# Pipe inspection camera crawler

**Who and why**
- Sewer contractors and town drainage departments order from our catalogue. They need to see the inside of large pipes without sending people in.
- The product is a wheeled robot on a tether that carries a zoom camera through the pipe.

**What it must do**
- Work in pipes of 457 to 1,524 mm bore. Changing over between sizes with hand tools is fine.
- Pull 150 N continuously at 8 m/min or more, and travel at 16 m/min or more when the pull is light.
- Correct its heading in the pipe.
- Come home on the reel's winch if it fails.
- Show a colour picture with 10x zoom. The view turns endlessly about the pipe's axis and swings at least 130° each way from straight ahead, both at 25°/s or more.
- Let one person set the camera's height by hand, from 200 mm or less to 340 mm or more above the floor. It must stay where it is set.

**Limits**
- Mass up to 35 kg, for a two-person lift.
- Passes a 600 mm manhole, on end if need be.
- Survives a 100 mm drop onto its wheels.
- IP68 in sewage and grit, with a quick leak test before each job.

**What it must fit**
- Our reel: up to 457 m of tether, 42 V DC and 120 W at the surface, four 0.8 mm² power cores each way, RS-485 and one video pair. The reel measures distance.
- The drive unit alone, without wheels, camera and the camera's support, passes a 200 mm bore, so that small-wheel sets can follow.

**Making it**
- 120 a year.
- We are a machine shop. We have no moulds or dies, and one fitter builds each unit with hand tools and an arbor press.

## Design

## What pipe and tether dictate

I start from an allowance of 26.5 kg. The pieces as drawn add up to about 30.4 kg, and the loads below use that figure.

- **Pull.** On 267 mm tyres, 150 N needs 150 × 0.1335 / 2 = 10 N m a side. The tyres need a grip of 150 / 298 = 0.5.
- **Power.** The tether has 4.9 ohm, so it passes at most 42² / (4 × 4.9) = 90 W at any current.
- **Drop.** I estimate 930 N on a tyre, still to be tested.
- **Bore.** The tyres' shoulders, not the body, decide the smallest pipe.

## Choices that shape the layout

| Question | Chosen | Rejected, and why |
|---|---|---|
| Steering | Each side driven on its own, steering by skidding | Steered wheels: on the narrow track, a tyre turned 20° reaches in to 53 mm from the middle; the body's side is at 61 |
| Two speeds | Change gears | One fast ratio: 150 N at 16 m/min is 40 W at the tyres, about 60 W at the motors. With 23 W for the camera, the tether's end sags to about 27 V |
| Motors | Lengthwise, with bevel gears | Across, end to end: two of 80 mm need 160 mm in a 122 mm body |
| Lift | Parallelogram | Single mast: it would tip the camera by the 97° that it swings |
| Lowered camera | Lies in a trough | Flat deck: 133.5 + 37.5 + 38 = 209 mm, over the 200 allowed |

## One track for wide pipes, one for narrow

With brass spacers the track is 378 mm, and the smallest bore is 2 × √(237.5² + 113²) = 526 mm. The hubs repeat the spacers' keyed taper. With the spacers off they go straight on the axles, the track is 274 mm and the smallest bore is 434 mm.

Three axles a side prepare for small wheels. On these tyres the middle pair stays bare.

The price of the wide track is overhang. The tyre sits 127 mm outside the outer bearing and the bearings are 23.2 mm apart, so they carry 5.5 and 6.5 times the tyre's load. At 930 N that is 5.1 and 6.0 kN. The needle bearings are rated 8.2 and 13.4 kN static. Bending at the 17 mm journal is 32 × 930 × 127 / (π × 17³) = 245 MPa, so the axles are hardened 420.

## From motor to tyre

Each side has a 30 W brushless motor with a 190:1 gearhead rated 6 N m. A 37:26 change pair and a 2:1 bevel pair follow.

- **Low gear:** 10 N m at the axle takes 3.5 N m at the gearhead before losses. Speed is 11.1 rpm, or 9.3 m/min.
- **High gear:** (37/26)² = 2.03 times the speed and half the pull.
- **Skid turn** at a grip of 0.5: 0.5 × 298 × 300 / (2 × 378) = 59 N a side, or 7.9 N m. On the narrow track it is 10.9 N m, above the rating but below the 15 N m that the current limit allows.

Module 1.5 gears of 25 teeth link the axles. Three idlers in each gap keep all axles turning the same way, and unlike a chain the train needs no tensioner inside a sealed pocket. If one mesh takes all 15 N m, it carries 800 N, about 160 MPa at the tooth root.

The gearhead's shaft floats in a keyed lay shaft that has its own bushes, so tooth loads stay off the gearhead. One bronze fork moves both sides' sliding gears by 16 mm: low, free, high. With friction of 0.1, the keys and teeth resist with 21 N a side for each N m on the pinion shaft. At the rated pull, 5 N m there, that is 210 N for both sides, or 230 with the rail. The self-locking actuator gives 250, which a friction of 0.11 would already use up.

## Keeping sewage out

Side covers and motor plate close metal to metal over O-rings in grooves, so machined depths alone set the 0.2 mm end float of axles and pinion shafts. Dowels line up the bores. The motor cover is a plug with a radial O-ring, so its screws only hold it in. Lip seals run on hardened, ground shafts. Each of the two sealed spaces has a valve for a leak test with air.

## A lift set by hand

Four 221 mm links carry about 6.5 kg, which is 14 N m when they are level. Disc springs press each upper pivot on a phenolic washer with 760 N, for 9.6 N m in all by estimate. The lift therefore stays put within 43° of upright (14 × sin 43° = 9.6), down to a camera height of about 328 mm. Below that it sinks onto two buffers. A thumb screw locks it with the camera 384, 357, 282 or 175 mm above the floor.

## A head that turns without end

A twelve-way slip ring lets the head roll endlessly. Pan is limited to 145° each way by a pin in an arc, so its wires can pass the hollow lower trunnion. Both axes use the same 16 mm gearmotor of 157:1.

- **Roll:** 80:20 gears, 29°/s, 0.3 × 4 = 1.2 N m before losses. A 2.9 kg head that is 10 mm out of balance takes 0.28 N m, plus the seal's drag.
- **Pan:** 64:20 gears through two idlers, 36°/s.

## Materials and processes at 120 a year

| Pieces | Material | Process, and what it asks |
|---|---|---|
| Chassis, covers, housings, carrier, fork | 6061-T6 | Milled; mating bores in one holding, round inner corners |
| Wheel hub, roll housing | 6061-T6 | Turned, then drilled |
| Axles, roll shaft, trunnions | Stainless 420 | Turned, hardened, ground |
| Side and change gears | 16MnCr5 | Hobbed, case hardened |
| Lay and pinion shafts | 42CrMo4 | Turned, ground |
| Links, bracket cheeks, lifting lever | Stainless 304 | Laser-cut; lever folded; cheeks welded to bars, then reamed in line |
| Wheel spacers, roll gear, head pinions, pan idlers | Brass C360 | Turned; gears hobbed |
| Shift fork, lock screw, thrust washers | Phosphor bronze | Milled, turned, cut from strip |
| Pivot bushes | Acetal | Turned |
| Flat gaskets | NBR | Cut from 0.6 mm sheet |

Bought: tyres and rims, motors, actuator, bevel gears, bearings, seals, slip ring, zoom module, LEDs, windows and connectors.

## Leads

The tether plugs into a swivel that tips up 90°. Its wires pass the hollow swivel pins and a closed gallery above the gears to the drive board. A steel bridle through two eyes below the axle line takes the pull. A brake resistor absorbs what the motors generate when the robot is winched home in gear.

## Building and servicing it

1. Press pins and bearing cups into the chassis, add idlers and axles, close the sides, press in the seals.
2. Fit pinion shafts, then the motor plate with its motors, then fork, gears and housing.
3. Fit the gear case and plug the leads into the board while the motor cover is held up. The leads have enough slack for this.
4. Add lift, camera and wheels, then test for leaks.

The tether receptacle unscrews from outside.

## Check against the brief

| Target | Verdict |
|---|---|
| 457 to 1,524 mm bore | Fit met: 434 mm without spacers, 526 with. Lighting at 1,524 to be tested |
| 150 N | The drive gives it in low gear, and 75 N in high. Whether the tyres find the grip of 0.5 on a slimy wall is to be tested. Over 457 m this allows 0.33 N of drag per metre, to be tested |
| 8 and 16 m/min | 9.3 and 18.8; about 8.5 and 17.3 on the 33 V at the tether's far end. To be tested under load |
| Heading | To be tested. At a grip of 0.5 a skid turn needs low gear, since high gear gives at most 15 / 2.03 = 7.4 N m a side |
| Winching home | Freewheel while the actuator has power, otherwise in gear against the brake resistor; to be tested. If the wheels lock, the tyres slide at 0.5 × 298 = 149 N plus the tether's drag; whether the reel's winch pulls that is to be asked |
| 10x zoom | Met by the bought module |
| Endless roll, 130° swing, 25°/s | Travel met: endless and 145°. The speeds are 29 and 36°/s at the motors' rated speed, to be tested against the seals' drag |
| Camera at 200 to 340 mm, set by hand | Heights met: locked at 175, 282, 357 or 384. Setting by hand missed: unlocked below about 328, the lift drops when let go |
| 35 kg | About 30.4 by estimate; to be weighed |
| 600 mm manhole | Met on end with the lift lowered, 526 across the tyres; hung level it does not pass |
| 100 mm drop | To be tested |
| IP68, quick leak test | To be tested, at a depth and for a time that the buyer has yet to name; both sealed spaces have a valve for the leak test |
| 42 V, 120 W | Met: two motors at their limit of 0.74 A, the camera's 0.7 and the actuator's 0.24 make 2.4 A, or 101 W |
| RS-485 and video pair | The receptacle's 12 pins suffice for eight power cores and both pairs; the signals over 457 m are to be tested |
| Drive unit in 200 mm | Met: 178 |
| No moulds or dies, one fitter | No piece made to drawing needs a mould or die of its own. Assembly with hand tools and an arbor press is to be tried on a first unit |

A trade-off I accept:

- Above about 880 mm bore the camera stays below the pipe's centre.

Still open:

- The actuator has little margin under full pull, so the controller must ease the motors off before each shift. That control isn't in the model yet.
- There is no parking brake. On a slope only the drag of gears and motors holds the robot, which is to be tested, and between gears the motors' share is missing. I have to ask the buyer how steep the pipes are; if the drag doesn't hold there, the drive needs a holding brake on the axles' side of the change gears.

One thing I do not accept: unlocked with the camera below about 328 mm, even dry friction does not hold the lift, and let go it drops with about 2 J, or more when wet, enough to crush a finger under the links or the carrier. Setting the height by hand is therefore missed. Before release the lift needs a counterbalance spring that takes three quarters of the load at every height, so that the friction, still to be tested wet, need hold only 3.5 of the 14 N m. The spring has to give 10.5 N m with the links level and nothing with them upright. Its kind, its force, its anchor points and its room beside the folding links have still to be worked out, and the model doesn't have it.

design.py (build123d, millimetres) builds the pieces and their assembly, and ends with product, the parts list, where each made piece names the folder of its shop programs. Its other words: bodies: what moves as one, the first standing still; joins: how the copies of a body hold; joints: a tree, each at 0 in the pose drawn; stops: copies that meet at the end of a range; loops: pins that close a linkage; couples: gears, screws, belts and cables; rolls: how it runs on the floor; cables: drawn only; order: each copy with the way it comes from, and how far; show: about six seconds of the product at work; along: threaded on before the wire is fixed; yearly: how many are made in a year; spec: the ratings, loads, sizes and flows of such a product; drives: what moves each axis; tools: tool points with their payload. Part 1 of 4:

FILE: design.py
"""Tethered pipe inspection crawler: skid-steered trough chassis on four knobby tyres, manual lift, pan-and-rotate zoom camera."""

from math import acos, asin, atan2, cos, degrees, hypot, pi, radians, sin, sqrt, tan

from build123d import *


# x runs along the axles to the robot's left, y to the rear. Heights on chassis and lift count from the axle line.
X, Y, Z = Vector(1, 0, 0), Vector(0, 1, 0), Vector(0, 0, 1)
SIDES = (1, -1)
PITCH = {2: 0.4, 2.5: 0.45, 3: 0.5, 4: 0.7, 5: 0.8, 6: 1.0, 8: 1.25, 10: 1.5}
CLEAR = {2: 2.4, 2.5: 2.9, 3: 3.4, 4: 4.5, 5: 5.5, 6: 6.6, 8: 9.0}
SUNK_HEAD = 2.24  # ISO 10642 head, in screw diameters
LEAD = 0.5  # lead-in of bores and shaft ends
TIGHT, SNUG, SLIP = 0.015, 0.012, 0.012  # bores that grip are this much under size; journals that grip, and bores that a bearing slides into, this much over
SMALL_SNUG = 0.008  # journals of 12 and less
BACKLASH = 0.06  # in modules
GASKET_SHEET, GASKET = 0.6, 0.5  # flat gaskets as cut and as squeezed
FACE_CORD, FACE_GLAND, FACE_GROOVE = 1.5, 1.15, 2  # O-rings between faces that close metal to metal: the cord, and its groove's depth and width
END_FLOAT = 0.2  # of axles and pinion shafts
DOWEL_SLIP, DOWEL_SLOT = 4.02, 4.4  # of each pair of 4 mm dowels, one slips into a reamed hole and one into a slot of that width and this length
SMALL_PLUG_NOSE, SMALL_PLUG_L = 3, 6  # round plugs that pass the wire bushes

# Wheels
TYRE_D, TYRE_W, TREAD_PITCHES = 267, 98, 18
AXLE_Z = TYRE_D / 2
AXLE_PITCH, WHEEL_X = 150, 189
RIM_SEAT_D, RIM_FLANGE_D, RIM_W, RIM_WALL, RIM_DISC = 101.6, 130, 73, 1.4, 3  # 4 inch rim
RIM_PILOT_D, RIM_BOLT_CIRCLE = 54, 71
SPACER_D, SPACER_FROM, SPACER_TO = 57, 62, 121
SPACER_BORE, SPACER_PILOT_D, SPACER_PILOT_L, WEB_FROM, WEB_TO = 48, 52, 4, 76, 89
HUB_D, HUB_CONE = 86, 18
HUB_WALL, HUB_FLANGE, HUB_BOLT_CIRCLE = 3, 14, 35
HUB_TO = WHEEL_X - RIM_DISC / 2

# Chassis
HALF_WIDTH, NOSE, TAIL, DECK, BELLY = 61, -185, 228.5, 37.5, -26.5
NOSE_RAMP, NOSE_RISE, NOSE_R = 20, 7, 3
TROUGH_R, TROUGH_END, GROOVE_DEPTH, GROOVE_R, GROOVE_FLAT = 40, 113, 1.5, 6, 7
GROOVES = (-69, 41, TROUGH_END - GROOVE_R - GROOVE_FLAT / 2)
SCOOP_R, SCOOP_L, SCOOP_FROM, SCOOP_SLOPE = 26, 44, -155, 7
SCOOP = Pos(0, SCOOP_FROM, DECK - TROUGH_R) * Rot(SCOOP_SLOPE, 0, 0) * Pos(0, 5 - SCOOP_L / 2, SCOOP_R)
DECK_HOLE_X, DECK_HOLES = 48.5, (-164, -131, -91, -59, 4)
NOSE_HOLE_X, NOSE_HOLE_Z, NOSE_LINE_X, NOSE_LINE_DEPTH = 52, 23.5, 44, 0.4
COVER_T, COVER_END, COVER_TOP, COVER_R = 5, 181, 35.5, 6.5
COVER_X = HALF_WIDTH - COVER_T
COVER_LOW_Z = -21
COVER_SCREWS = [(y, 30) for y in range(-175, 176, 50)] + [(s * y, z) for s in SIDES for y, z in (*[(y, COVER_LOW_Z) for y in (18.75, 56.25, 93.75, 131.25)], (173, -15))]
COVER_DOWELS, COVER_DOWEL = [(s * 131.25, -COVER_LOW_Z) for s in SIDES], (4, 12)  # they line up inner and outer axle bearings
COVER_SEAL_R, COVER_SEAL_VALLEY = 23.3, 6  # the O-ring runs round the gears, inside screws and dowels
BOSS_D, BOSS_TO = 44, 75

# Side gear trains
SIDE_MODULE, SIDE_TEETH, SIDE_FACE, THRUST_D, THRUST_T = 1.5, 25, 10, 32, 1
SIDE_GEAR_TO = COVER_X - THRUST_T - END_FLOAT / 2
SIDE_GEAR_X = SIDE_GEAR_TO - SIDE_FACE
GEAR_STEP = SIDE_MODULE * SIDE_TEETH
STATIONS = [k * GEAR_STEP for k in range(-4, 5)]
AXLES = (-AXLE_PITCH, 0, AXLE_PITCH)
IDLERS = [y for y in STATIONS if y not in AXLES]
POCKET_X, POCKET_R = SIDE_GEAR_X - END_FLOAT / 2 - THRUST_T, 21.5
B6000, B6801, B6805 = (10, 26, 8, 15.1), (12, 21, 5, 14.9), (25, 37, 7, 28.8)  # bore, outside, width, inner ring
# Drawn-cup needle bearings (bore, outside, width) and their inner rings. A tyre's load comes on them 5.5 and 6.5 times, so their static ratings, 8.2 and 13.4 kN, allow it 1500 N.
HK2010, HK2212, IR15, IR17, CUP_TIGHT = (20, 26, 10), (22, 28, 12), (15, 20, 12), (17, 22, 13), 0.03
INNER_RING_X, GEAR_SEAT_D = SIDE_GEAR_X - IR15[2], 16
AXLE_D, TAPER, TAPER_FROM, AXLE_END, AXLE_THREAD = 20, 1 / 5, 75.5, 88, 17  # the bare axles pass a 178 mm pipe
GEAR_KEY, WHEEL_KEY, BEVEL_KEY, SLIDE_KEY = (5, 5, SIDE_GEAR_X + 1, 8), (5, 6.5, 77, 10), (4, 3.5, 11.5, 20), (3, 4.2, 253, 32)  # DIN 6885: width, floor from the axis, start, length
AXLE_SEAL, ROLL_SEAL, PAN_SEAL, WHEEL_WASHER = (AXLE_D, 30, 6), (30, 42, 7), (B6801[0], 18, 4), (8.4, 23, 4)
IDLER_PIN, IDLER_PIN_X, IDLER_BUSH = (8, 24), 31, (8.04, 12, 12)

# Motor room
ROOM_FRONT, ROOM_BACK, ROOM_NOSE, ROOM_HALF, ROOM_FLOOR, ROOM_R, ROOM_LEAD = 127, 218, 18, 36.5, -23, 8.5, 1
WELL_HALF, WELL_TOP, WALL_FROM, WALL_TO, WALL_TOP = 33.5, 18.5, 180.5, 190.5, 16
WALL_RUN_OUT = 2  # the pinion shafts' bores go on past the wall, through the bevel well's round corners
DOOR_LOW, DOOR_TOP, DOOR_NOTCH, DOOR_R = -15, 48.2, 61, 6.5
SHAFT_X = 20
BEVEL_MODULE, BEVEL_WHEEL, BEVEL_PINION, BEVEL_FACE = 1.5, 28, 14, 8
BEVEL_SEAT_D, BEVEL_FROM, BEVEL_TO, BEVEL_PIN_Y, BEVEL_ROOM_D, BEVEL_ROOM_FROM = 12, 10, INNER_RING_X, 176, 44.5, 15

# Two-speed gearbox
BOX_MODULE, SMALL_TEETH, LARGE_TEETH, BOX_FACE = 1, 26, 37, 7
TOOTH_VEE, TOOTH_VEE_HALF = 60, 1.52  # the vee in each gap that points the teeth's ends
SHIFT = 2 * (BOX_FACE + 1)
MOTOR_Z = BOX_MODULE * (SMALL_TEETH + LARGE_TEETH) / 2
WAIST_Z = MOTOR_Z / 2
MOTOR_D, MOTOR_L, MOTOR_BOLT_CIRCLE, MOTOR_SINK, GEARHEAD = 32, 80, 26, 12, 190
MOTOR_SHAFT_D, MOTOR_SHAFT_L, MOTOR_KEY = 8, 21, (2, 2.7, 4, 16)
PLATE_FROM, PLATE_T, PLATE_BOSS, PLATE_BOSS_R = TAIL, 10, 10, 18.5
PLATE_TO, MOTOR_Y = PLATE_FROM + PLATE_T, PLATE_FROM + MOTOR_SINK
LOW_Y, SLIDING_FROM = 252, 263
HIGH_Y = SLIDING_FROM + SHIFT
LOW_SEAT_D, WHEEL_SEAT_D, FORK_GROOVE_D, LAY_BUSH, TAIL_BUSH = 16, 18, 20, (14, 16, 8), (10, 12, 8)
RAIL, RAIL_Z, RAIL_DEPTH = (6, 60), -15, 5
FORK_Y, FORK_T, FORK_TINE, FORK_SLEEVE_D, FORK_SLEEVE = LOW_Y + BOX_FACE + 0.1, 3, 13.5, 10, (17, 9)  # the sleeve's length before and behind the blade
ACTUATOR_D, ACTUATOR_L, ROD_D = 16, 70, 6
PLATE_SCREWS = [(s * 55.5, z) for s in SIDES for z in (-17, 28)]
PLATE_DOWELS, BOX_DOWELS = [(s * 55, 5.5) for s in SIDES], [(s * 34, -21.5) for s in SIDES]
GALLERY_Z, GALLERY_D = 53.5, 14

# Motor cover, on the chassis' raised block
LID_HALF, LID_Z, LID_TOP, LID_BEVEL = 40, 66.5, 75.5, 7.5
LID_NOSE, LID_SHOULDER, BLEND_R = (15, 119), 144, 6
LID_LEDGE, LID_ROOF, LID_VAULT, LID_PLAY = 61, 71.5, 24, 0.1
LID_CORD, LID_GLAND, LID_GROOVE = 2, 1.6, (62.3, 64.9)
LID_SCREWS, LID_BACK_SCREWS = [(s * x, y) for s in SIDES for x, y in ((11, 123), (28, 223))], [(s * 17, 57) for s in SIDES]
BOARD_T, BOARD_R = 1.6, 3
DRIVE_BOARD, DRIVE_BOARD_Y, DRIVE_BOARD_HOLES = (70, 72), 179.5, [(s * 28.5, e * 22) for s in SIDES for e in SIDES]
LID_BOSS_D, LID_BOSS = 6.5, 0.8  # four bosses keep the board's tracks and vias off the cover
DRIVE_BOARD_Z = LID_LEDGE - LID_BOSS
DRIVE_PLUGS = {"tether": (0, 28), "camera": (0, 20), "actuator": (-14.5, -1), "motor": (13, -31), "brake": (19, -12)}
RESISTOR, RESISTOR_Y = (16.2, 10.4, 3.2), 135  # the brake resistor, a TO-220 body, is screwed under the cover's nose

# Gear housing, the gear case behind it, and tether swivel
BOX_FROM, BOX_FLOOR, BOX_TO, CAVITY_R = PLATE_TO + GASKET, 287.5, 296.5, 21
CASE_FROM, CASE_TO, CASE_HALF, CASE_TOP, CASE_R, CASE_BACK = BOX_TO + GASKET, 314, 50, LID_Z, 7, 7
CASE_SCREWS, CASE_SCREW_SINK = [(s * 43, z) for s in SIDES for z in (-19.5, 53)], 5
SWIVEL_R, SWIVEL_L, SWIVEL_PIN_D, SWIVEL_UP = 16, 30, 14, 90
SWIVEL_Y = CASE_TO + SWIVEL_R
EAR_IN, EAR_STEP, EAR_WAY_X, EAR_OUT, EAR_R, EAR_BORE, EAR_WAY_D = 17, 22.5, 27.5, 37, 16, 18, 9
PIN_FLANGE_D, PIN_FLANGE_T, PIN_SCREWS = 30, 3, (24, 120)  # the screws' circle, and their angle from the wire port
TOW_EYE, BRIDLE_TO, SOCKET, VALVE_Z = (SWIVEL_Y + 2, -13), 430, (-26, 44), -12
SWIVEL_BORE, RECEPTACLE_SPIGOT, RECEPTACLE_FLANGE, TETHER_PLUG_D, TETHER_PLUG_X = 15, 10, (30, 3), 5, 3
RECEPTACLE_SCREWS = [(s * 11.5, e * 11.5) for s in SIDES for e in SIDES]

# Lift
LINK_L, LINK_W, LINK_T, LINK_X, LEAN = 221, 20, 10, 50.5, 9.4
LINK_HOLE_D, FRONT_LINK_HOLE, REAR_LINK_HOLE = 3, 125, 47
FRONT_PIVOT, REAR_PIVOT = (37, 50.5), (198, 73.5)
LINK_WAY = (sin(radians(LEAN)), cos(radians(LEAN)))
FRONT_TOP, REAR_TOP = [(y + LINK_L * LINK_WAY[0], z + LINK_L * LINK_WAY[1]) for y, z in (FRONT_PIVOT, REAR_PIVOT)]
SLOT, CHEEK_T, CHEEK_FROM, CHEEK_TO, CHEEK_LOW, CHEEK_HIGH, CHEEK_KNEE = 12, 4, 17, 227.5, 72, 89, 176
CHEEK_TAIL, TAIL_KNEE, TAIL_EYES = 270, 244, [(210, 46), (247, 72)]
WINDOW, WINDOW_Z, BRACKET_SCREWS = (25, 17), 58, (65.5, 159.5)
BAR_FROM, BAR_H, WELD_CHAMFER = 50, 15, 2
SLEEVE_OD, BUSH_OD, PIVOT_WASHER = 8, 12, (6.4, 18, 1.6)
# At each upper pivot three disc springs in series, outside the link, press it on a friction washer: 760 N, and 2.4 N m a pivot
FRICTION_WASHER, DISC_SPRING, DISC_SPRINGS, SPRING_SQUEEZE = (12.2, 20, 1), (8.2, 16, 0.8, 1.2), 3, 0.3
SPRING_STEP = DISC_SPRING[3] - SPRING_SQUEEZE
SPRING_SHIM = (8.1, 18, 0.5)  # plate and laminate vary, so it is chosen at assembly, from none to 1 thick in tenths, until the free springs stand 0.9 proud of the sleeve
FOOT_SLEEVE_L, TOP_SLEEVE_L = SLOT + CHEEK_T + 0.2, FRICTION_WASHER[2] + LINK_T + SPRING_SHIM[2] + DISC_SPRINGS * SPRING_STEP
BUFFER, BUFFER_Y = (10, 15), 85
# The lift leans back a little past its top setting, against the bracket bars, and folds forward until the rear links lie on the buffers.
STOP_LEAN, TO_BUFFER = 10.5, (REAR_PIVOT[0] - BUFFER_Y - BUFFER[0] / 2, DECK + BAR_H + BUFFER[1] - REAR_PIVOT[1])
FOLD = LEAN + degrees(atan2(*TO_BUFFER) - asin(LINK_W / 2 / hypot(*TO_BUFFER)))
# The lock screw seats in one of four holes of the right rear link's quadrant: camera 384, 357, 282 or 175 above the floor
QUADRANT_R, QUADRANT_TOP, LOCK_R, LOCK_SETTINGS = 29, 11, 22.5, (0, 40, 68, FOLD)
LOCK_D, LOCK_PITCH, LOCK_HOLE, LOCK_SINK, LOCK_L = 10, 1, 6.5, 8, SLOT + 2 * CHEEK_T - 0.5
LOCK_SPOT = (REAR_PIVOT[0] + LOCK_R * sin(radians(FOLD - LEAN)), REAR_PIVOT[1] - LOCK_R * cos(radians(FOLD - LEAN)))

# Carrier; heights count from the camera's axis
CAMERA_Z = 251
TUBE_D, TUBE_ID, TUBE_SEAT_D, TUBE_FROM, TUBE_TO = 76.2, 72.9, 73.3, 42, 338  # 3 inch x 16 gauge tube
CARRIER_HALF = LINK_X - SLOT / 2
CARRIER_FROM, CARRIER_TO, CARRIER_LOW, CARRIER_TOP, CARRIER_WALL, CARRIER_WEB, CARRIER_R = 66, 246, 10, 47, 6.5, 6.5, 5
CARRIER_EDGE_R, CARRIER_DIMPLE = 2, (3, 2)
SADDLES = ((112, 122), (226, CARRIER_TO))
BANDS, BAND_W, BAND_T, BAND_EDGE, BAND_WINDOW_Z = (97, 216), 12, 0.6, 30, 32
LEVER_FROM, LEVER_TO, LEVER_T, LEVER_IN, LEVER_LOW, LEVER_PIVOT = 110, 210, 2.5, 47, 28, (198, 35)
LEVER_ROPE, LEVER_TAB_TOP = (172, 36), CARRIER_TOP - LEVER_T - 1
LEVER_UP, TONGUE_HALF, TONGUE_L = 28, 40, 8.5  # the raised lever lands flat on its tongue
LEVER_HEEL = LEVER_PIVOT[0] - (CARRIER_TOP - LEVER_PIVOT[1]) * tan(radians(LEVER_UP / 2))
LEVER_WEB_TO = LEVER_HEEL - 2 * LEVER_T * tan(radians(LEVER_UP / 2))
LEVER_SHOULDER = (8, 6)
LEVER_HOLES = ((LEVER_SHOULDER[0] + 0.3, LEVER_PIVOT), (3.5, LEVER_ROPE))
BAIL_D, BAIL_FEET = 13, ((9, 82), (-8, 237))
BAIL_PATH, BAIL_R = [(0, 12), (-0.11, 40), (-0.04, 74), (0.36, 88), (0.75, 70), (1.07, 42), (1, 12)], 22  # share of the span, height

# Camera tube, inside
HOUSING_FROM, HOUSING_TO, ROLL_SEAL_Y, FRONT_BEARING_Y, BACK_BEARING_Y = 36, 79, 41, 52, 72
HEAD_MODULE, HEAD_PINION, ROLL_TEETH, PAN_IDLER, PAN_TEETH, HEAD_FACE, HEAD_GEARHEAD = 0.5, 20, 80, 58, 64, 4, 157
ROLL_MOTOR_Z = HEAD_MODULE * (HEAD_PINION + ROLL_TEETH) / 2
HEAD_MOTOR_D, HEAD_MOTOR_L, HEAD_PINION_AT, HEAD_MOTOR_BOLTS, HEAD_MOTOR_WEB = 16, 52, 3.5, 5.5, 3
HEAD_MOTOR_PILOT, HALL_HOLE = 6.02, 4.05
POST_L, POST_CIRCLE, ROLL_PLATE_D, ROLL_DOWEL = 25, 58, 72, (5, 35)
INNER_RING_D, NUT_RING_T, LOCK_NUT_T = 28, 3, 7
ROLL_PLATE_Y = HOUSING_TO + POST_L
ROLL_GEAR_Y, ROLL_SHAFT_TO, ROLL_BOLT_CIRCLE, ROLL_PILOT_D, ROLL_BORE = HOUSING_TO + NUT_RING_T + LOCK_NUT_T, ROLL_PLATE_Y - 0.5, 41, 20, 10
SLIP_RING_D, SLIP_RING_BOLTS, ROTOR_D, ROTOR_NOSE, ROLL_HOME = 16, 11.5, 8, 13, (11, 10)
TRAY_FROM, TRAY_HALF, TRAY_LOW, TRAY_T, TRAY_BOSS = ROLL_PLATE_Y + HEAD_MOTOR_WEB, 26, -22, 8, 2
TRAY_SCREWS = [(s * 18, TRAY_LOW + TRAY_T / 2) for s in SIDES]
CAMERA_BOARD, CAMERA_BOARD_Y, CAMERA_BOARD_HOLES = (56, 124), 240, [(s * 22, e * 44) for s in SIDES for e in SIDES]
CAMERA_PLUGS = {"lead": (0, 56), "slip ring": (0, -56), "motor": (-14, -47), "encoder": (-4, -47), "home": (10, -47)}
CAP_D, CAP_L, CAP_SPIGOT = 79, 20, 12
CAP_MIDDLE = TUBE_TO + CAP_L / 2 + 1
BLOCK_TURN, BLOCK_W, BLOCK_TOP, BLOCK_SOCKET, CAP_WAY = -33, 26, 55, 46.5, 22

# Fork head; lengths count from the pan axis
HEAD_ROLL, PAN_Y, PAN_RANGE = 3, -76, 145
STOP_PIN, STOP_R, STOP_SLOT = (3, 6), 10, (3.4, 3)  # a pin in the pan gear runs in an arc in the guard
HEAD_SOCKET, HEAD_SOCKET_AT, HEAD_KEYS = (10.5, 8, 4), (5.75, 44), {"A": 1.5, "B": -1.5}  # the two connectors' keys lie on opposite sides
FORK_HALF, FORK_GAP, FORK_TOP, FORK_TIP, FORK_BASE, FORK_BACK, FORK_CONE = 33, 33, 43, -31, 62, 111, 40
GUARD_HALF, GUARD_TOP, GUARD_R, GUARD_TIP, GUARD_NOSE_R, GUARD_ROOF, GUARD_ROOM = 28.5, 57.5, 40, -62, 30, 48.2, 17.2
GUARD_NOSE_Y, GUARD_PLAN_R, GUARD_LIP_R = -35, 26, 3
GUARD_Z, GUARD_LIP = FORK_TOP + GASKET, FORK_GAP + 0.5
GUARD_SCREWS, GUARD_SCREW_Z = [(s * 22, y) for s in SIDES for y in (-24, 30.5, 85)], 45.3
PAN_IDLERS = [HEAD_MODULE * (PAN_TEETH + PAN_IDLER) / 2 + k * HEAD_MODULE * PAN_IDLER for k in (0, 1)]
PAN_MOTOR_Y = PAN_IDLERS[1] + HEAD_MODULE * (PAN_IDLER + HEAD_PINION) / 2
FORK_SHOULDER, FORK_WAY_Y, FORK_VALVE, PAN_HOME = 30, 93.5, (84, 10), (9, 22)
PAN_BEARING_Z, PAN_SEAL_Z, PAN_HOME_Z, HALL = FORK_TOP - B6801[2], FORK_GAP + 0.8, -FORK_GAP - 1.5, (4, 6)  # a thin floor keeps grit off each pan seal
DRUM_HALF, DRUM_H, DRUM_FRONT, DRUM_BACK, DRUM_SCREW_Z = 17, 32, -40, 36, 27.5
DRUM_ROOM, DRUM_ROOM_TO, ZOOM_BACK, ZOOM_SCREW_Z, ZOOM_EAR = (28, 46), 30, 12, 18.5, 8  # the leads' slack lies behind the camera
DRUM_PLUG_D, LAMP_PLUG, PAN_PLUG_Z = 4, (9, 8.5), 10.5
LENS_PLATE_T, LENS_D, LENS_GLASS, LENS_SCREW_X, FACE_CHAMFER = 7.5, 24, (27.8, 2.5), 10, 0.8
LAMP_X, LAMP_R, LAMP_FRONT, BEZEL_T, LED_AT, LED = 42.5, 54, -30, 7.5, (28.7, 12.5), (17.8, 8)
FIN_FROM, FIN_PITCH, FIN_GAP, FIN_COUNT, FIN_DEPTH = -20, 8, 4, 7, 5
LAMP_SCREW_Y, LAMP_WAY, LAMP_WAY_D = 10, (26, 18), 7
LAMP_GLASS, BEZEL_SCREWS = (19.8, 3), [(23, DRUM_SCREW_Z), (38, 0), (23, -DRUM_SCREW_Z)]


# Helpers for sketches and holes

def at(point, out, across=None):
    """A place whose z axis points along out."""
    return Location(Plane(origin=point, x_dir=across, z_dir=out))


def side_plane(x):
    """Sketches on it are drawn in y and z, and extrude toward +x."""
    return Plane(origin=(x, 0, 0), x_dir=Y, z_dir=X)


def end_plane(y):
    """Sketches on it are drawn in x and z, and extrude toward -y."""
    return Plane(origin=(0, y, 0), x_dir=X, z_dir=-Y)


def circle_of(diameter, count, first=0):
    return [(diameter / 2 * cos(radians(first + k * 360 / count)), diameter / 2 * sin(radians(first + k * 360 / count))) for k in range(count)]


def outline(*corners):
    """A face through corners (u, v) or (u, v, radius)."""
    face = Face(Wire.make_polygon([c[:2] for c in corners]))
    for u, v, radius in (c for c in corners if len(c) == 3):
        face = face.fillet_2d(radius, [face.vertices().sort_by_distance((u, v, 0))[0]])
    return face if face.normal_at().Z > 0 else -face


def mirrored(*half):
    """A face that is symmetric about u = 0, from the corners of its right half."""
    return outline(*half, *[(-c[0], *c[1:]) for c in reversed(half)])


def steps(start, *rows, bore=False, lead=LEAD):
    """The line (radius, z) of a turned outside or bore. A row is (diameter, up to z) or, for a cone, (from diameter, to diameter, up to z).
    Its ends and outer corners are chamfered, except beside grooves."""
    way, line, z = -1 if bore else 1, [], start
    spans = [(r[0] / 2, r[-2] / 2, r[-1]) for r in rows]
    lengths = [b - a for a, b in zip([start] + [s[2] for s in spans], [s[2] for s in spans])]
    groove = [0 < k < len(spans) - 1 and lengths[k] < 4 and way * (spans[k - 1][1] - s[0]) > 0 < way * (spans[k + 1][0] - s[1]) for k, s in enumerate(spans)]
    for k, (r0, r1, to) in enumerate(spans):
        drops = [9 if not 0 <= j < len(spans) else 0 if groove[j] else way * (r - spans[j][j < k]) for j, r in ((k - 1, r0), (k + 1, r1))]
        a, b = [min(lead, round(lengths[k] / 3, 1)) if drop >= 1 and r0 == r1 and r0 else 0 for drop in drops]
        line += [(r0 - way * a, z)] * bool(a) + [(r0, z + a), (r1, to - b)] + [(r1 - way * b, to)] * bool(b)
        z = to
    return [p for p, q in zip(line, [None] + line) if p != q]


def half_section(outside, inside=None):
    """The sketch of a turned piece, to be revolved about z."""
    return Plane.XZ * outline(*outside, *reversed(inside or [(0, outside[0][1]), (0, outside[-1][1])]))


def sink(spots, out, line):
    """Cuts a round hole of the line (radius, depth) at each spot of a face that looks along out."""
    section = Plane.XZ * outline((0, 0), *[(r, -depth) for r, depth in line], *[(0, -line[-1][1])] * bool(line[-1][0]))
    with Locations(*[at(spot, out) for spot in spots]):
        add(Solid.revolve(section, 360, Axis.Z), mode=Mode.SUBTRACT)


def point(d, depth):
    """The end of a blind hole, as a 140 degree drill leaves it."""
    return [(d / 2, depth), (0, depth + d / 2 * tan(radians(20)))]


def drilled(spots, out, d, depth, blind=False):
    sink(spots, out, [(d / 2, 0), *(point(d, depth) if blind else [(d / 2, depth)])])


def tapped(spots, out, m, depth, spare=None):
    """A blind thread; its core hole goes on by three pitches."""
    core = round(m - PITCH[m], 1)
    sink(spots, out, [(m / 2, 0), (m / 2, depth), (core / 2, depth), *point(core, depth + (spare or 3 * PITCH[m]))])


def reamed(spots, out, d, depth):
    """A blind dowel hole with its lead-in."""
    r = (d - TIGHT) / 2
    sink(spots, out, [(d / 2 + 0.3, 0), (r, 0.3 + TIGHT / 2), (r, depth), (d / 2 - 0.1, depth), *point(d - 0.2, depth + 1)])


def countersunk(spots, out, m, depth):
    head = round(SUNK_HEAD * m + 0.05, 1)
    sink(spots, out, [(head / 2, 0), (CLEAR[m] / 2, (head - CLEAR[m]) / 2), (CLEAR[m] / 2, depth)])


def counterbored(spots, out, m, depth, head_d, head_depth):
    sink(spots, out, [(head_d / 2, 0), (head_d / 2, head_depth), (CLEAR[m] / 2, head_depth), (CLEAR[m] / 2, depth)])


def seat(spots, out, *bores):
    """A stepped bore (diameter, depth), ... with a lead-in."""
    line, top = [(bores[0][0] / 2 + LEAD, 0)], LEAD
    for d, depth in bores:
        line, top = line + [(d / 2, top), (d / 2, depth)], depth
    sink(spots, out, line)


def in_line(spot, out, d, length):
    """A bore right through from one side, with a lead-in at both ends."""
    seat([spot], out, (d, length))
    sink([Vector(spot) - out * length], -out, [(d / 2 + LEAD, 0), (d / 2, LEAD)])


def dowel_seats(spots, out, depth, lead_in=True):
    """For two dowels that stand in the mating piece: a hole that locates, and a slot in line with it that clocks and takes up their distance's scatter."""
    hole, slot = map(Vector, spots)
    with BuildSketch(Plane(origin=slot, x_dir=hole - slot, z_dir=out)) as plan:
        SlotOverall(DOWEL_SLOT, DOWEL_SLIP)
    extrude(plan.sketch, -depth, mode=Mode.SUBTRACT)
    if lead_in:
        with BuildSketch(Plane(origin=slot, x_dir=hole - slot, z_dir=-out)) as mouth:
            SlotOverall(DOWEL_SLOT + 2 * LEAD, DOWEL_SLIP + 2 * LEAD)
        extrude(mouth.sketch, LEAD, taper=45, mode=Mode.SUBTRACT)
        seat([hole], out, (DOWEL_SLIP, depth))
    else:
        drilled([hole], out, DOWEL_SLIP, depth)


def half_tooth(module, teeth, radius, backlash):
    """Half the angle that an involute tooth takes at that radius."""
    involute, base = lambda a: tan(a) - a, module * teeth / 2 * cos(radians(20))
    return (pi / 2 - backlash / module) / teeth + involute(radians(20)) - involute(acos(min(base / radius, 1)))


def gear_face(module, teeth):
    """An involute spur gear with a tooth on +x."""
    pitch = module * teeth / 2
    tip, root, foot = pitch + module, pitch - 1.25 * module, pitch - 0.75 * module
    flank = [(r, half_tooth(module, teeth, r, BACKLASH * module)) for r in (tip, pitch, foot)]
    edges = []
    for k in range(teeth):
        polar = lambda r, a: (r * cos(a + 2 * pi * k / teeth), r * sin(a + 2 * pi * k / teeth), 0)
        edges += [Edge.make_three_point_arc(*[polar(r, -a) for r, a in reversed(flank)]), Edge.make_line(polar(tip, -flank[0][1]), polar(tip, flank[0][1])),
                  Edge.make_three_point_arc(*[polar(r, a) for r, a in flank]), Edge.make_three_point_arc(polar(*flank[2]), polar(root, pi / teeth), polar(foot, 2 * pi / teeth - flank[2][1]))]
    return Face(Wire(edges))


def spur_gear(module, teeth, blank, z0, z1):
    """A turned blank with its teeth between z0 and z1."""
    outside, inside = blank
    core = max([r for r, z in outside if r < module * (teeth / 2 - 1.5)] + [r + 0.5 for r, z in inside or []])
    hub = [(core, z0 if z < (z0 + z1) / 2 else z1) if r > core else (r, z) for r, z in outside]
    with BuildPart() as gear:
        with BuildSketch(Plane.XY.offset(z0)):
            add(gear_face(module, teeth))
            Circle(core, mode=Mode.SUBTRACT)
        extrude(amount=z1 - z0)
        revolve(half_section(list(dict.fromkeys(hub)), inside), Axis.Z)
    return gear.part


def tips(module, teeth):
    return module * (teeth + 2)


def turned(outside, inside=None):
    with BuildPart() as piece:
        revolve(half_section(outside, inside), Axis.Z)
    return piece.part


def flat(face, thickness):
    with BuildPart() as piece:
        extrude(face, thickness, dir=Z)
    return piece.part


def pierced(face, *holes):
    """The face less round holes (diameter, spots)."""
    with BuildSketch() as sheet:
        add(face)
        for d, spots in holes:
            with Locations(*spots):
                Circle(d / 2, mode=Mode.SUBTRACT)
    return sheet.sketch


def ring(inner, outer, length, lead=0.3):
    return turned(steps(0, (outer, length), lead=lead), steps(0, (inner, length), bore=True, lead=lead))


def endless_cord(face, cord):
    """An O-ring that lies along the face's edge."""
    path = face.outer_wire()
    with BuildPart() as piece:
        with BuildSketch(Plane(path @ 0, z_dir=path % 0)):
            Circle(cord / 2)
        sweep(path=path)
    return piece.part


def groove_face(path):
    """The plan of an O-ring's groove; path gives the face inside it, grown by so much."""
    return path(FACE_GROOVE / 2) - path(-FACE_GROOVE / 2)


def block(x, y, z, mode=Mode.ADD):
    """A box between the limits x, y and z."""
    with Locations((min(x), min(y), min(z))):
        Box(abs(x[1] - x[0]), abs(y[1] - y[0]), abs(z[1] - z[0]), align=Align.MIN, mode=mode)


def key_plan(key, less=0):
    """A round-ended key's outline on the floor of its seat, which looks along +y."""
    width, floor, start, length = key
    with BuildSketch(Plane(origin=(0, floor, start + length / 2), x_dir=Z, z_dir=Y)) as plan:
        SlotOverall(length, width - less)
    return plan.sketch


def keyseat(key, turn=0):
    """Cuts a P9 seat for the key."""
    extrude(Rot(0, 0, turn) * key_plan(key, 0.02), 2 * key[0], mode=Mode.SUBTRACT)


def keyway_to(key):
    return key[0] + key[1] + 0.3


def keyway(key, start, end, way=1, play=0):
    block((-(key[0] + play) / 2, (key[0] + play) / 2), (0, way * keyway_to(key)), (start, end), Mode.SUBTRACT)


# Chassis

def trough_section():
    """Half of the trough with its cross grooves, to be revolved about the camera's resting axis."""
    deep, flare = TROUGH_R + GROOVE_DEPTH, sqrt(GROOVE_R**2 - (GROOVE_R - GROOVE_DEPTH) ** 2)
    with BuildSketch() as section:
        with BuildLine():
            last = Polyline((0, TROUGH_END), (0, NOSE - 1), (TROUGH_R, NOSE - 1)) @ 1
            for y0, y1 in [(y - GROOVE_FLAT / 2, y + GROOVE_FLAT / 2) for y in GROOVES]:
                Line(last, (TROUGH_R, y0 - flare))
                RadiusArc((TROUGH_R, y0 - flare), (deep, y0), -GROOVE_R)
                Line((deep, y0), (deep, y1))
                last = (TROUGH_R, y1 + flare) if y1 + GROOVE_R < TROUGH_END else (deep - GROOVE_R, TROUGH_END)
                RadiusArc((deep, y1), last, -GROOVE_R)
            Line(last, (0, TROUGH_END))
        make_face()
    return section.sketch


def gear_pocket():
    with BuildSketch() as pocket:
        with Locations(*[(y, 0) for y in STATIONS]):
            Circle(POCKET_R)
    return pocket.sketch


def block_face(back=TAIL):
    return mirrored((*LID_NOSE, 3), (LID_HALF, LID_SHOULDER, 3), (LID_HALF, back))


def nose_face():
    """The raised block's nose, with its flanks run on past the block's sides."""
    run = 2 * BLEND_R
    return mirrored((*LID_NOSE, 3), (LID_HALF + run, LID_SHOULDER + run), (LID_HALF + run, TAIL))


def nose_blend():
    """The cove that leads from the deck up the raised block's nose."""
    with BuildPart() as cove:
        block((-TAIL, TAIL), (0, 2 * TAIL), (DECK - 1, DECK))
        extrude(Pos(0, 0, DECK) * nose_face(), BLEND_R + 1, dir=Z)
        fillet([e for e in cove.edges().filter_by_position(Axis.Z, DECK, DECK) if 0 < e.center().Y < LID_SHOULDER], BLEND_R)
        block((-LID_HALF, LID_HALF), (0, LID_SHOULDER + BLEND_R), (DECK, DECK + BLEND_R), Mode.INTERSECT)
    return cove.part


def room_face(inset=0, half=ROOM_HALF, back=ROOM_BACK):
    """The motor room's plan, which follows the block's nose."""
    slide, r = inset * tan(radians(22.5)), ROOM_R - inset
    return mirrored((ROOM_NOSE - slide, ROOM_FRONT + inset, r), (half - inset, ROOM_FRONT + half - ROOM_NOSE + slide, r), (half - inset, back - inset, r))


def door_face():
    """The opening in the tail that shafts, motors and leads pass."""
    return mirrored((ROOM_HALF, DOOR_LOW, DOOR_R), (ROOM_HALF, DOOR_TOP, DOOR_R), (GALLERY_D / 2 + 0.5, DOOR_TOP, 2), (GALLERY_D / 2 + 0.5, DOOR_NOTCH, DOOR_R))


def make_chassis():
    with BuildPart() as chassis:
        extrude(side_plane(0) * outline((NOSE, DECK, NOSE_R), (NOSE, BELLY + NOSE_RISE), (NOSE + NOSE_RAMP, BELLY), (TAIL, BELLY), (TAIL, DECK)), HALF_WIDTH, both=True)
        extrude(mirrored((HALF_WIDTH, NOSE, NOSE_R), (HALF_WIDTH, TAIL)), 2 * DECK, both=True, mode=Mode.INTERSECT)
        extrude(Pos(0, 0, DECK) * block_face(), LID_Z - DECK, dir=Z)
        add(nose_blend())
        extrude(Pos(0, 0, WELL_TOP) * room_face(), LID_Z, dir=Z, mode=Mode.SUBTRACT)
        chamfer(chassis.faces().sort_by(Axis.Z)[-1].inner_wires()[0].edges(), ROOM_LEAD)
        revolve(Pos(0, 0, DECK) * trough_section(), Axis((0, 0, DECK), Y), mode=Mode.SUBTRACT)
        with Locations(SCOOP):  # the scoop in the trough's front, which slopes down to the nose
            Cylinder(SCOOP_R, SCOOP_L, rotation=(90, 0, 0), mode=Mode.SUBTRACT)
        recess = outline((-COVER_END, COVER_TOP, COVER_R), (-COVER_END, 2 * BELLY), (COVER_END, 2 * BELLY), (COVER_END, COVER_TOP, COVER_R))
        for s in SIDES:
            extrude(side_plane(s * COVER_X) * recess, 10, dir=s * X, mode=Mode.SUBTRACT)
            extrude(side_plane(s * POCKET_X) * gear_pocket(), 15, dir=s * X, mode=Mode.SUBTRACT)
            seat([(s * POCKET_X, y, 0) for y in AXLES[:2]], s * X, (HK2010[1] - CUP_TIGHT, HK2010[2]), (IR15[1] + 2, POCKET_X - INNER_RING_X + 0.6))
            seat([(s * POCKET_X, AXLE_PITCH, 0)], s * X, (HK2010[1] - CUP_TIGHT, POCKET_X - WELL_HALF + 1))
            reamed([(s * POCKET_X, y, 0) for y in IDLERS], s * X, IDLER_PIN[0], POCKET_X - IDLER_PIN_X)
            tapped([(s * COVER_X, y, z) for y, z in COVER_SCREWS], s * X, 4, 8)
            reamed([(s * COVER_X, y, z) for y, z in COVER_DOWELS], s * X, COVER_DOWEL[0], COVER_DOWEL[1] - COVER_T)
            block((s * NOSE_LINE_X - 0.5, s * NOSE_LINE_X + 0.5), (NOSE - 1, NOSE + NOSE_LINE_DEPTH), (BELLY, DECK), Mode.SUBTRACT)
        # Wells for bevel gears and shafts, and the wall between them that carries the pinion shafts
        rear_well = mirrored((ROOM_HALF, WALL_TO, ROOM_R), (ROOM_HALF, ROOM_BACK, ROOM_R))
        for face, floor in ((room_face(half=WELL_HALF), WALL_TOP), (room_face(half=WELL_HALF, back=WALL_FROM), ROOM_FLOOR), (rear_well, ROOM_FLOOR)):
            extrude(Pos(0, 0, floor) * face, WELL_TOP - floor, dir=Z, mode=Mode.SUBTRACT)
        extrude(end_plane(TAIL) * door_face(), TAIL - ROOM_BACK + ROOM_R, dir=-Y, mode=Mode.SUBTRACT)
        for s in SIDES:
            with BuildSketch(side_plane(s * BEVEL_ROOM_FROM)):
                with Locations((AXLE_PITCH, 0)):
                    Circle(BEVEL_ROOM_D / 2)
            extrude(amount=s * (WELL_HALF - BEVEL_ROOM_FROM), mode=Mode.SUBTRACT)
        drilled([(s * SHAFT_X, WALL_TO + ROOM_R, 0) for s in SIDES], Y, B6000[1] + 3, ROOM_R)
        seat([(s * SHAFT_X, WALL_TO, 0) for s in SIDES], Y, (B6000[1] + SLIP, B6000[2] + END_FLOAT), (20, WALL_TO - WALL_FROM + WALL_RUN_OUT))
        drilled([(0, WALL_TO, WAIST_Z)], Y, ACTUATOR_D + 2, WALL_TO - WALL_FROM)
        tapped([(s * DECK_HOLE_X, y, DECK) for s in SIDES for y in DECK_HOLES], Z, 5, 8)
        tapped([(s * LINK_X, y, DECK) for s in SIDES for y in BRACKET_SCREWS], Z, 5, 11.5, spare=1.5)
        tapped([(x, y, LID_Z) for x, y in LID_SCREWS], Z, 4, 9)
        drilled([(x, TAIL, z) for x, z in LID_BACK_SCREWS], Y, 4, TAIL - ROOM_BACK)
        tapped([(s * NOSE_HOLE_X, NOSE, NOSE_HOLE_Z) for s in SIDES], -Y, 5, 4.5, spare=1.5)
        tapped([(x, TAIL, z) for x, z in PLATE_SCREWS], Y, 5, 12)
        reamed([(x, TAIL, z) for x, z in PLATE_DOWELS], Y, 4, 7)
    return chassis.part


def cover_face():
    end, top, ramp = COVER_END - 0.2, COVER_TOP - 0.2, -NOSE - NOSE_RAMP
    return mirrored((ramp, BELLY), (end, BELLY + NOSE_RISE * (end - ramp) / NOSE_RAMP), (end, top, COVER_R))


def cover_seal_face(more=0):
    with BuildSketch() as plan:
        with Locations(*[(y, 0) for y in STATIONS]):
            Circle(COVER_SEAL_R + more)
        fillet([v for v in plan.vertices() if abs(v.Y) > 1], COVER_SEAL_VALLEY - more)
    return plan.face()


def make_side_cover():
    rise = BOSS_TO - COVER_X
    with BuildPart() as cover:  # it closes metal to metal, so the pocket's depth alone gives the axles their end float
        extrude(cover_face(), COVER_T, dir=Z)
        with Locations(*[(y, 0, 0) for y in AXLES]):
            Cylinder(BOSS_D / 2, rise, align=(Align.CENTER, Align.CENTER, Align.MIN))
        extrude(groove_face(cover_seal_face), FACE_GLAND, dir=Z, mode=Mode.SUBTRACT)
        seat([(y, 0, 0) for y in AXLES], -Z, (HK2212[1] - CUP_TIGHT, HK2212[2]), (IR17[1] + 3, rise))
        seat([(y, 0, rise) for y in AXLES], Z, (AXLE_SEAL[1] - TIGHT, AXLE_SEAL[2]))
        dowel_seats([(y, z, 0) for y, z in COVER_DOWELS], -Z, COVER_T)
        countersunk([(y, z, COVER_T) for y, z in COVER_SCREWS], Z, 4, COVER_T)
    return cover.part


# Axles and side gear trains

def taper_d(z):
    return AXLE_D - TAPER * (z - TAPER_FROM)


# Inner rings and gear are pressed on from the inner end, each on a smaller seat than the last, before an axle goes in. The gear floats between two thrust washers.
AXLE_ROWS = ((IR15[0] + SNUG, SIDE_GEAR_X), (GEAR_SEAT_D + 0.025, SIDE_GEAR_TO), (IR17[0] + SNUG, SIDE_GEAR_TO + IR17[2]), (AXLE_D, TAPER_FROM), (AXLE_D, taper_d(AXLE_END), AXLE_END))
BEVEL_END, BEVEL_ROWS = BEVEL_FROM - 3, ((BEVEL_SEAT_D - 0.01, BEVEL_FROM - 1.15), (9, BEVEL_FROM), (BEVEL_SEAT_D - 0.01, BEVEL_TO))


def axle(line, *keys):
    with BuildPart() as shaft:
        revolve(half_section(line), Axis.Z)
        for key in keys:
            keyseat(key)
        tapped([(0, 0, AXLE_END)], Z, 8, AXLE_THREAD)
    return shaft.part


def make_stub_axle():
    return axle(steps(INNER_RING_X, *AXLE_ROWS), GEAR_KEY, WHEEL_KEY)


def make_drive_axle():
    return axle(steps(BEVEL_END, *BEVEL_ROWS, *AXLE_ROWS), GEAR_KEY, WHEEL_KEY, BEVEL_KEY)


IDLER_BORE = IDLER_BUSH[1] - 0.03
AXLE_GEAR, IDLER_GEAR = [(steps(SIDE_GEAR_X, (tips(SIDE_MODULE, SIDE_TEETH), SIDE_GEAR_TO), lead=0.3), steps(SIDE_GEAR_X, (bore, SIDE_GEAR_TO), bore=True)) for bore in (GEAR_SEAT_D, IDLER_BORE)]


def make_axle_gear():
    with BuildPart() as gear:
        add(spur_gear(SIDE_MODULE, SIDE_TEETH, AXLE_GEAR, SIDE_GEAR_X, SIDE_GEAR_TO))
        keyway(GEAR_KEY, SIDE_GEAR_X, SIDE_GEAR_TO)
    return gear.part


def make_idler_gear():
    return spur_gear(SIDE_MODULE, SIDE_TEETH, IDLER_GEAR, SIDE_GEAR_X, SIDE_GEAR_TO)


def make_inner_thrust_washer():
    return ring(IR15[1] + 0.3, THRUST_D, THRUST_T, 0)


def make_outer_thrust_washer():
    return ring(IR17[1] + 0.3, THRUST_D, THRUST_T, 0)


# Wheels; z is the distance from the chassis' middle plane
# Spacer and hub have the same keyed taper. For pipes from 457 mm the spacers are left off and the hubs go straight on the axles, where the tyre still clears the drawn lock screw.

NARROWING, WEB_TAPER = 52, (taper_d(WEB_FROM), taper_d(WEB_TO))
HUB_WEB_FROM, HUB_FLOOR = WEB_FROM + NARROWING, WEB_TO + NARROWING
SPACER = (steps(SPACER_FROM, (SPACER_D, SPACER_TO), (SPACER_PILOT_D - 0.05, SPACER_TO + SPACER_PILOT_L)),
          steps(SPACER_FROM, (SPACER_BORE, WEB_FROM), (*WEB_TAPER, WEB_TO), (SPACER_BORE, SPACER_TO + SPACER_PILOT_L), bore=True))
HUB = (steps(SPACER_TO, (SPACER_D, HUB_D, SPACER_TO + HUB_CONE), (HUB_D, HUB_TO), (RIM_PILOT_D - 0.2, HUB_TO + 5)),
       steps(SPACER_TO, (SPACER_PILOT_D, HUB_WEB_FROM), (*WEB_TAPER, HUB_FLOOR), (HUB_D - 2 * HUB_WALL, HUB_TO - HUB_FLANGE), (RIM_PILOT_D - 4, HUB_TO + 5), bore=True))
HUB_SCREWS, RIM_SCREWS = circle_of(HUB_BOLT_CIRCLE, 3, -90), circle_of(RIM_BOLT_CIRCLE, 4, 45)


def make_wheel_spacer():
    with BuildPart() as spacer:
        revolve(half_section(*SPACER), Axis.Z)
        keyway(WHEEL_KEY, WEB_FROM, WEB_TO)
        drilled([(x, y, WEB_FROM) for x, y in HUB_SCREWS], -Z, 6, WEB_TO - WEB_FROM)
    return spacer.part


def make_wheel_hub():
    with BuildPart() as hub:
        revolve(half_section(*HUB), Axis.Z)
        keyway(WHEEL_KEY, HUB_WEB_FROM, HUB_FLOOR)
        drilled([(x, y, HUB_WEB_FROM) for x, y in HUB_SCREWS], -Z, CLEAR[6], HUB_FLOOR - HUB_WEB_FROM)
        drilled([(x, y, HUB_TO) for x, y in RIM_SCREWS], Z, 8, HUB_FLANGE)
    return hub.part


def make_rim():
    bead, edge, half, t = RIM_SEAT_D / 2, RIM_FLANGE_D / 2, RIM_W / 2, RIM_WALL
    line = [(RIM_PILOT_D / 2, RIM_DISC / 2), (bead - 4.5, RIM_DISC / 2, 2), (bead - 4, half - 16, 3), (bead - t, half - 12, 3), (bead - t, half + t, 4), (edge - 5, half + t, 2.5),
            (edge - 1, half + 5.2), (edge, half + 4.2), (edge - 4.4, half, 3.5), (bead, half, 2.6), (bead, half - 12.4, 3), (bead - 4 + t, half - 16.4, 3), (bead - 4.5 + t, 2)]
    with BuildPart() as rim:
        revolve(Plane.XZ * across(*line), Axis.Z)
        drilled([(x, y, RIM_DISC) for x, y in RIM_SCREWS], Z, CLEAR[8], 2 * RIM_DISC)
        with Locations(at((0, 3.5 - bead, 14), (0, 0.8, 1))):  # inflation valve
            Cylinder(3.5, 20, align=(Align.CENTER, Align.CENTER, Align.MIN))
    return rim.part


def across(*half):
    """A tyre section that is symmetric about z = 0, from its corners (radius, z) between bead and crown."""
    return outline(*half, *[(r, -z, *more) for r, z, *more in reversed(half)])


# Lugs of half a pitch, as (turn in degrees, corners along and across the tread): zigzag bar, hooked shoulder lug, block, short shoulder lug
LUGS = [(0, [(-9, -5), (-1, -5), (2, 3), (9, 6), (9, 16), (2, 16), (2, 11), (-5, 8)]),
        (3.2, [(-12, 20), (3, 20), (3, 29), (5, 33), (5, 52), (-4, 52), (-4, 35), (-6, 28), (-12, 27)]),
        (10.5, [(-6, 17), (4, 19), (6, 29), (-4, 29)]),
        (13.2, [(-4.5, 35), (4.5, 35), (4.5, 52), (-4.5, 52)])]


def make_tyre():
    top, bead, half, wide = TYRE_D / 2, RIM_SEAT_D / 2, RIM_W / 2, TYRE_W / 2
    with BuildSketch(Plane.XZ) as carcass:
        add(across((bead, half, 2.7), (64, half, 6), (80, wide - 1.5, 30), (101, wide - 1.5), (110, 44), (117.5, 37.5), (123, 29), (126.5, 18), (top - 5.5, 6)))
        add(across((bead - 1, half - 9), (68, half - 6), (82, wide - 7), (100, wide - 6.5), (114, 34), (121.5, 17), (top - 10, 6)), mode=Mode.SUBTRACT)
        with Locations(*[(r, s * z) for s in SIDES for r, z in ((69, half + 3.2), (92, wide - 1.8))]):  # rim guard and sidewall ribs
            Circle(1.2)
        with Locations((top - 5.5, 0)):  # the mould's seam round the crown
            Rectangle(2, 1.2)
    with BuildPart() as tread:
        with BuildSketch(Plane.XZ):
            add(across((103, wide), (113, wide - 0.5), (122, 42), (128.3, 31.5), (132, 19.5), (top - 0.2, 6.5)))
            add(across((102, 44.5), (109, 41.5), (116, 35.5), (120.5, 26.5), (124, 16.5), (top - 8, 5.5)), mode=Mode.SUBTRACT)
        extrude(amount=20, both=True)
    lugs = []
    for turn, corners in LUGS:
        with BuildPart() as lug:
            extrude(side_plane(105) * outline(*corners), 35, dir=X)
            add(tread.part, mode=Mode.INTERSECT)
        lugs += [Rot(0, 0, turn) * lug.part, Rot(0, 0, turn + 180 / TREAD_PITCHES) * mirror(lug.part, Plane.XY)]
    with BuildPart() as tyre:
        revolve(carcass.sketch, Axis.Z)
        with PolarLocations(0, TREAD_PITCHES):
            add(lugs, clean=False)
    return tyre.part

# Two-speed gearbox

def bevel_gear(teeth, mate, turn, body):
    """Straight bevel teeth on a turned body; the cone's apex is the origin."""
    m, cone = BEVEL_MODULE, atan2(teeth, mate)
    reach, virtual = m * hypot(teeth, mate) / 2, teeth / cos(cone)
    toe = 1 - BEVEL_FACE / reach

    def spot(height, way, size=1):
        r = m * virtual / 2 + height
        a = way * half_tooth(m, virtual, r, 0.1)
        h = r * cos(a) - m * virtual / 2
        return Vector(reach * sin(cone) + h * cos(cone), r * sin(a), reach * cos(cone) - h * sin(cone)) * size

    def profile(size):
        left, right = [[spot(h * m, way, size) for h in (-1.6, -0.45, 0.25, 0.85)] for way in SIDES]
        return Face(Wire([e for f in (left, right) for e in (Edge.make_line(*f[:2]), Edge.make_three_point_arc(*f[1:]))] + [Edge.make_line(left[k], right[k]) for k in (0, 3)]))

    with BuildPart() as tooth:
        loft([profile(0.99), profile(toe + 0.01)], ruled=True)
    root = spot(-1.2 * m, 0)
    with BuildPart() as gear:
        revolve(Plane.XZ * outline(*body(root.Z * toe), (root.X, root.Z), (root.X * toe, root.Z * toe)), Axis.Z)
        with PolarLocations(0, teeth, turn):
            add(tooth.part)
    return gear.part


def make_bevel_wheel():
    z0, z1 = BEVEL_FROM - SHAFT_X, BEVEL_TO - SHAFT_X
    with BuildPart() as wheel:
        add(bevel_gear(BEVEL_WHEEL, BEVEL_PINION, 0, lambda face: [(10, face), (10, z0), (0, z0), (0, z1), (18, z1)]))
        in_line((0, 0, z1), Z, BEVEL_SEAT_D, z1 - z0)
        keyway(BEVEL_KEY, z0, z1)
    return wheel.part


def make_bevel_pinion():
    back = WALL_FROM - 1 - AXLE_PITCH
    with BuildPart() as pinion:
        add(bevel_gear(BEVEL_PINION, BEVEL_WHEEL, 0, lambda face: [(0, face), (0, back), (8.5, back), (8.5, 22.3)]))
        seat([(0, 0, back)], Z, (B6000[0], 12))
        drilled([(10, 0, BEVEL_PIN_Y - AXLE_PITCH)], X, 3, 20)
    return pinion.part


JOURNAL_TO = BOX_FLOOR + LAY_BUSH[2] - 0.5
PINION_FROM, PINION_COLLAR = 168, (14, PLATE_FROM)
PINION_ROWS = ((B6000[0] - 0.02, WALL_FROM + 1), (B6000[0] + SMALL_SNUG, WALL_TO), PINION_COLLAR, (B6801[0] + SMALL_SNUG, PLATE_FROM + B6801[2] + 0.5), (B6801[0] - 0.03, BOX_FLOOR - 1),
               (TAIL_BUSH[0] - 0.04, JOURNAL_TO))


def make_pinion_shaft():
    with BuildPart() as shaft:
        revolve(half_section(steps(PINION_FROM, *PINION_ROWS)), Axis.Z)
        for turn in (0, 180):
            keyseat(SLIDE_KEY, turn)
        drilled([(10, 0, BEVEL_PIN_Y)], X, 3, 20)
    return shaft.part


# The lay shaft runs in two bushes and takes the tooth loads; the gearhead's shaft floats in its keyed bore and gives torque only.
LAY_FROM, LAY_BORE, LAY_BORE_TO, LAY_RELIEF = MOTOR_Y + 2.5, MOTOR_SHAFT_D + 0.1, MOTOR_Y + MOTOR_SHAFT_L + 0.5, 10.5
LAY_ROWS = ((LAY_BUSH[0] - 0.02, PLATE_TO + PLATE_BOSS + 0.2), (LOW_SEAT_D + 0.03, LOW_Y + BOX_FACE), (20, HIGH_Y), (WHEEL_SEAT_D + 0.04, BOX_FLOOR - 0.2), (LAY_BUSH[0] - 0.02, JOURNAL_TO))
LAY_INSIDE = steps(LAY_FROM, (LAY_BORE, LAY_BORE_TO - 0.44), (LAY_BORE, LAY_RELIEF, LAY_BORE_TO), (LAY_RELIEF, JOURNAL_TO), bore=True)


def make_lay_shaft():
    with BuildPart() as shaft:
        revolve(half_section(steps(LAY_FROM, *LAY_ROWS), LAY_INSIDE), Axis.Z)
        keyway(MOTOR_KEY, LAY_FROM, LAY_BORE_TO)
    return shaft.part


SMALL_TIPS, LARGE_TIPS = tips(BOX_MODULE, SMALL_TEETH), tips(BOX_MODULE, LARGE_TEETH)
SLIDING_TO, SLIDE_PLAY, VEE_DEPTH = SLIDING_FROM + BOX_FACE, 0.08, TOOTH_VEE_HALF / tan(radians(TOOTH_VEE / 2))
SLIDE_BORE = B6801[0] + 0.05  # it closes by 0.024 when the wheel is pressed on, which leaves 0.056 of play on the shaft
SLIDING_PINION = (steps(LOW_Y, (WHEEL_SEAT_D + 0.03, LOW_Y + BOX_FACE), (FORK_GROOVE_D, FORK_Y + FORK_T + 0.1), (22.8, SLIDING_FROM), (SMALL_TIPS, SLIDING_TO), lead=0.3),
                  steps(LOW_Y, (SLIDE_BORE, SLIDING_TO), bore=True))
SLIDING_WHEEL, LOW_PINION, HIGH_WHEEL = [(steps(y, (d, y + BOX_FACE), lead=0.3), steps(y, (bore, y + BOX_FACE), bore=True))
                                         for y, d, bore in ((LOW_Y, LARGE_TIPS, WHEEL_SEAT_D), (LOW_Y, SMALL_TIPS, LOW_SEAT_D), (HIGH_Y, LARGE_TIPS, WHEEL_SEAT_D))]


def vee_end(teeth):
    """The radius at which the vees end."""
    return BOX_MODULE * (teeth / 2 - 1)


def change_gear(teeth, blank, z0, way):
    """A spur gear whose teeth are pointed at their rear (1) or front (-1) ends, so that they find their way into mesh."""
    face, half, depth = z0 + BOX_FACE * (way > 0), 1.1 * TOOTH_VEE_HALF, 1.1 * VEE_DEPTH
    tip, over = face - way * VEE_DEPTH, face + way * (depth - VEE_DEPTH)
    with BuildPart() as vee:
        extrude(side_plane(vee_end(teeth)) * outline((0, tip), (half, over), (-half, over)), 3 * BOX_MODULE, dir=X)
        with Locations(at((vee_end(teeth), 0, tip), way * Z, X)):
            Cone(0, half, depth, align=(Align.CENTER, Align.CENTER, Align.MIN))
    with BuildPart() as gear:
        add(spur_gear(BOX_MODULE, teeth, blank, z0, z0 + BOX_FACE))
        with PolarLocations(0, teeth, 180 / teeth):
            add(vee.part, mode=Mode.SUBTRACT, clean=False)
    return gear.part


def make_sliding_pinion():
    with BuildPart() as gear:
        add(change_gear(SMALL_TEETH, SLIDING_PINION, SLIDING_FROM, 1))
        for way in SIDES:
            keyway(SLIDE_KEY, LOW_Y, SLIDING_TO, way, SLIDE_PLAY)
    return gear.part


def make_sliding_wheel():
    return change_gear(LARGE_TEETH, SLIDING_WHEEL, LOW_Y, -1)


def make_low_pinion():
    return change_gear(SMALL_TEETH, LOW_PINION, LOW_Y, 1)


def make_high_wheel():
    return change_gear(LARGE_TEETH, HIGH_WHEEL, HIGH_Y, -1)


# One rigid fork rides in both sliding pinions' grooves and is screwed to the actuator's rod, whose self-locking screw seats the gears and holds them, and whose potentiometer tells where they are.
# The keys and teeth take 21 N a side for each N m on the pinion shaft: 230 N frees both sides at the rated pull. The motors creep while the pointed teeth enter.
FORK_BORE, RAIL_SEAT = RAIL[0] + 0.05, RAIL[0] + 0.02
MOTORS, SHAFTS = [[(s * SHAFT_X, z) for s in SIDES] for z in (MOTOR_Z, 0)]


def make_shift_fork():
    """Its z axis runs forward from the blade's back."""
    eye, (before, behind) = FORK_SLEEVE_D / 2 + 0.5, FORK_SLEEVE
    blade = mirrored((eye, RAIL_Z - eye, 8), (SHAFT_X, -FORK_TINE, 1), (SHAFT_X, FORK_TINE, 1), (eye, WAIST_Z + eye, 8))
    with BuildPart() as fork:
        extrude(pierced(blade, (FORK_GROOVE_D + 0.4, SHAFTS)), FORK_T, dir=Z)
        with Locations((0, RAIL_Z, -behind)):
            Cylinder(FORK_SLEEVE_D / 2, before + FORK_T + behind, align=(Align.CENTER, Align.CENTER, Align.MIN))
        in_line((0, RAIL_Z, FORK_T + before), Z, FORK_BORE, before + FORK_T + behind)
        drilled([(0, WAIST_Z, 0)], -Z, CLEAR[3], FORK_T)
    return fork.part


SLANT = LID_HALF + LID_TOP - LID_BEVEL  # x + z along the bevel that cover, plate, housing and case share
MOTOR_SCREWS = [(u + x, v + z) for u, v in MOTORS for x, z in circle_of(MOTOR_BOLT_CIRCLE, 4, 45)]


def plate_seal_face(more=0):
    """Its edge runs round the tail's opening and the two back screws, in the middle of the raised block's walls."""
    off = (LID_HALF - ROOM_HALF) / 2 + more
    return mirrored((ROOM_HALF + off, DOOR_LOW - off, DOOR_R + off), (ROOM_HALF + off, DOOR_NOTCH + 1 + off, DOOR_R + off))
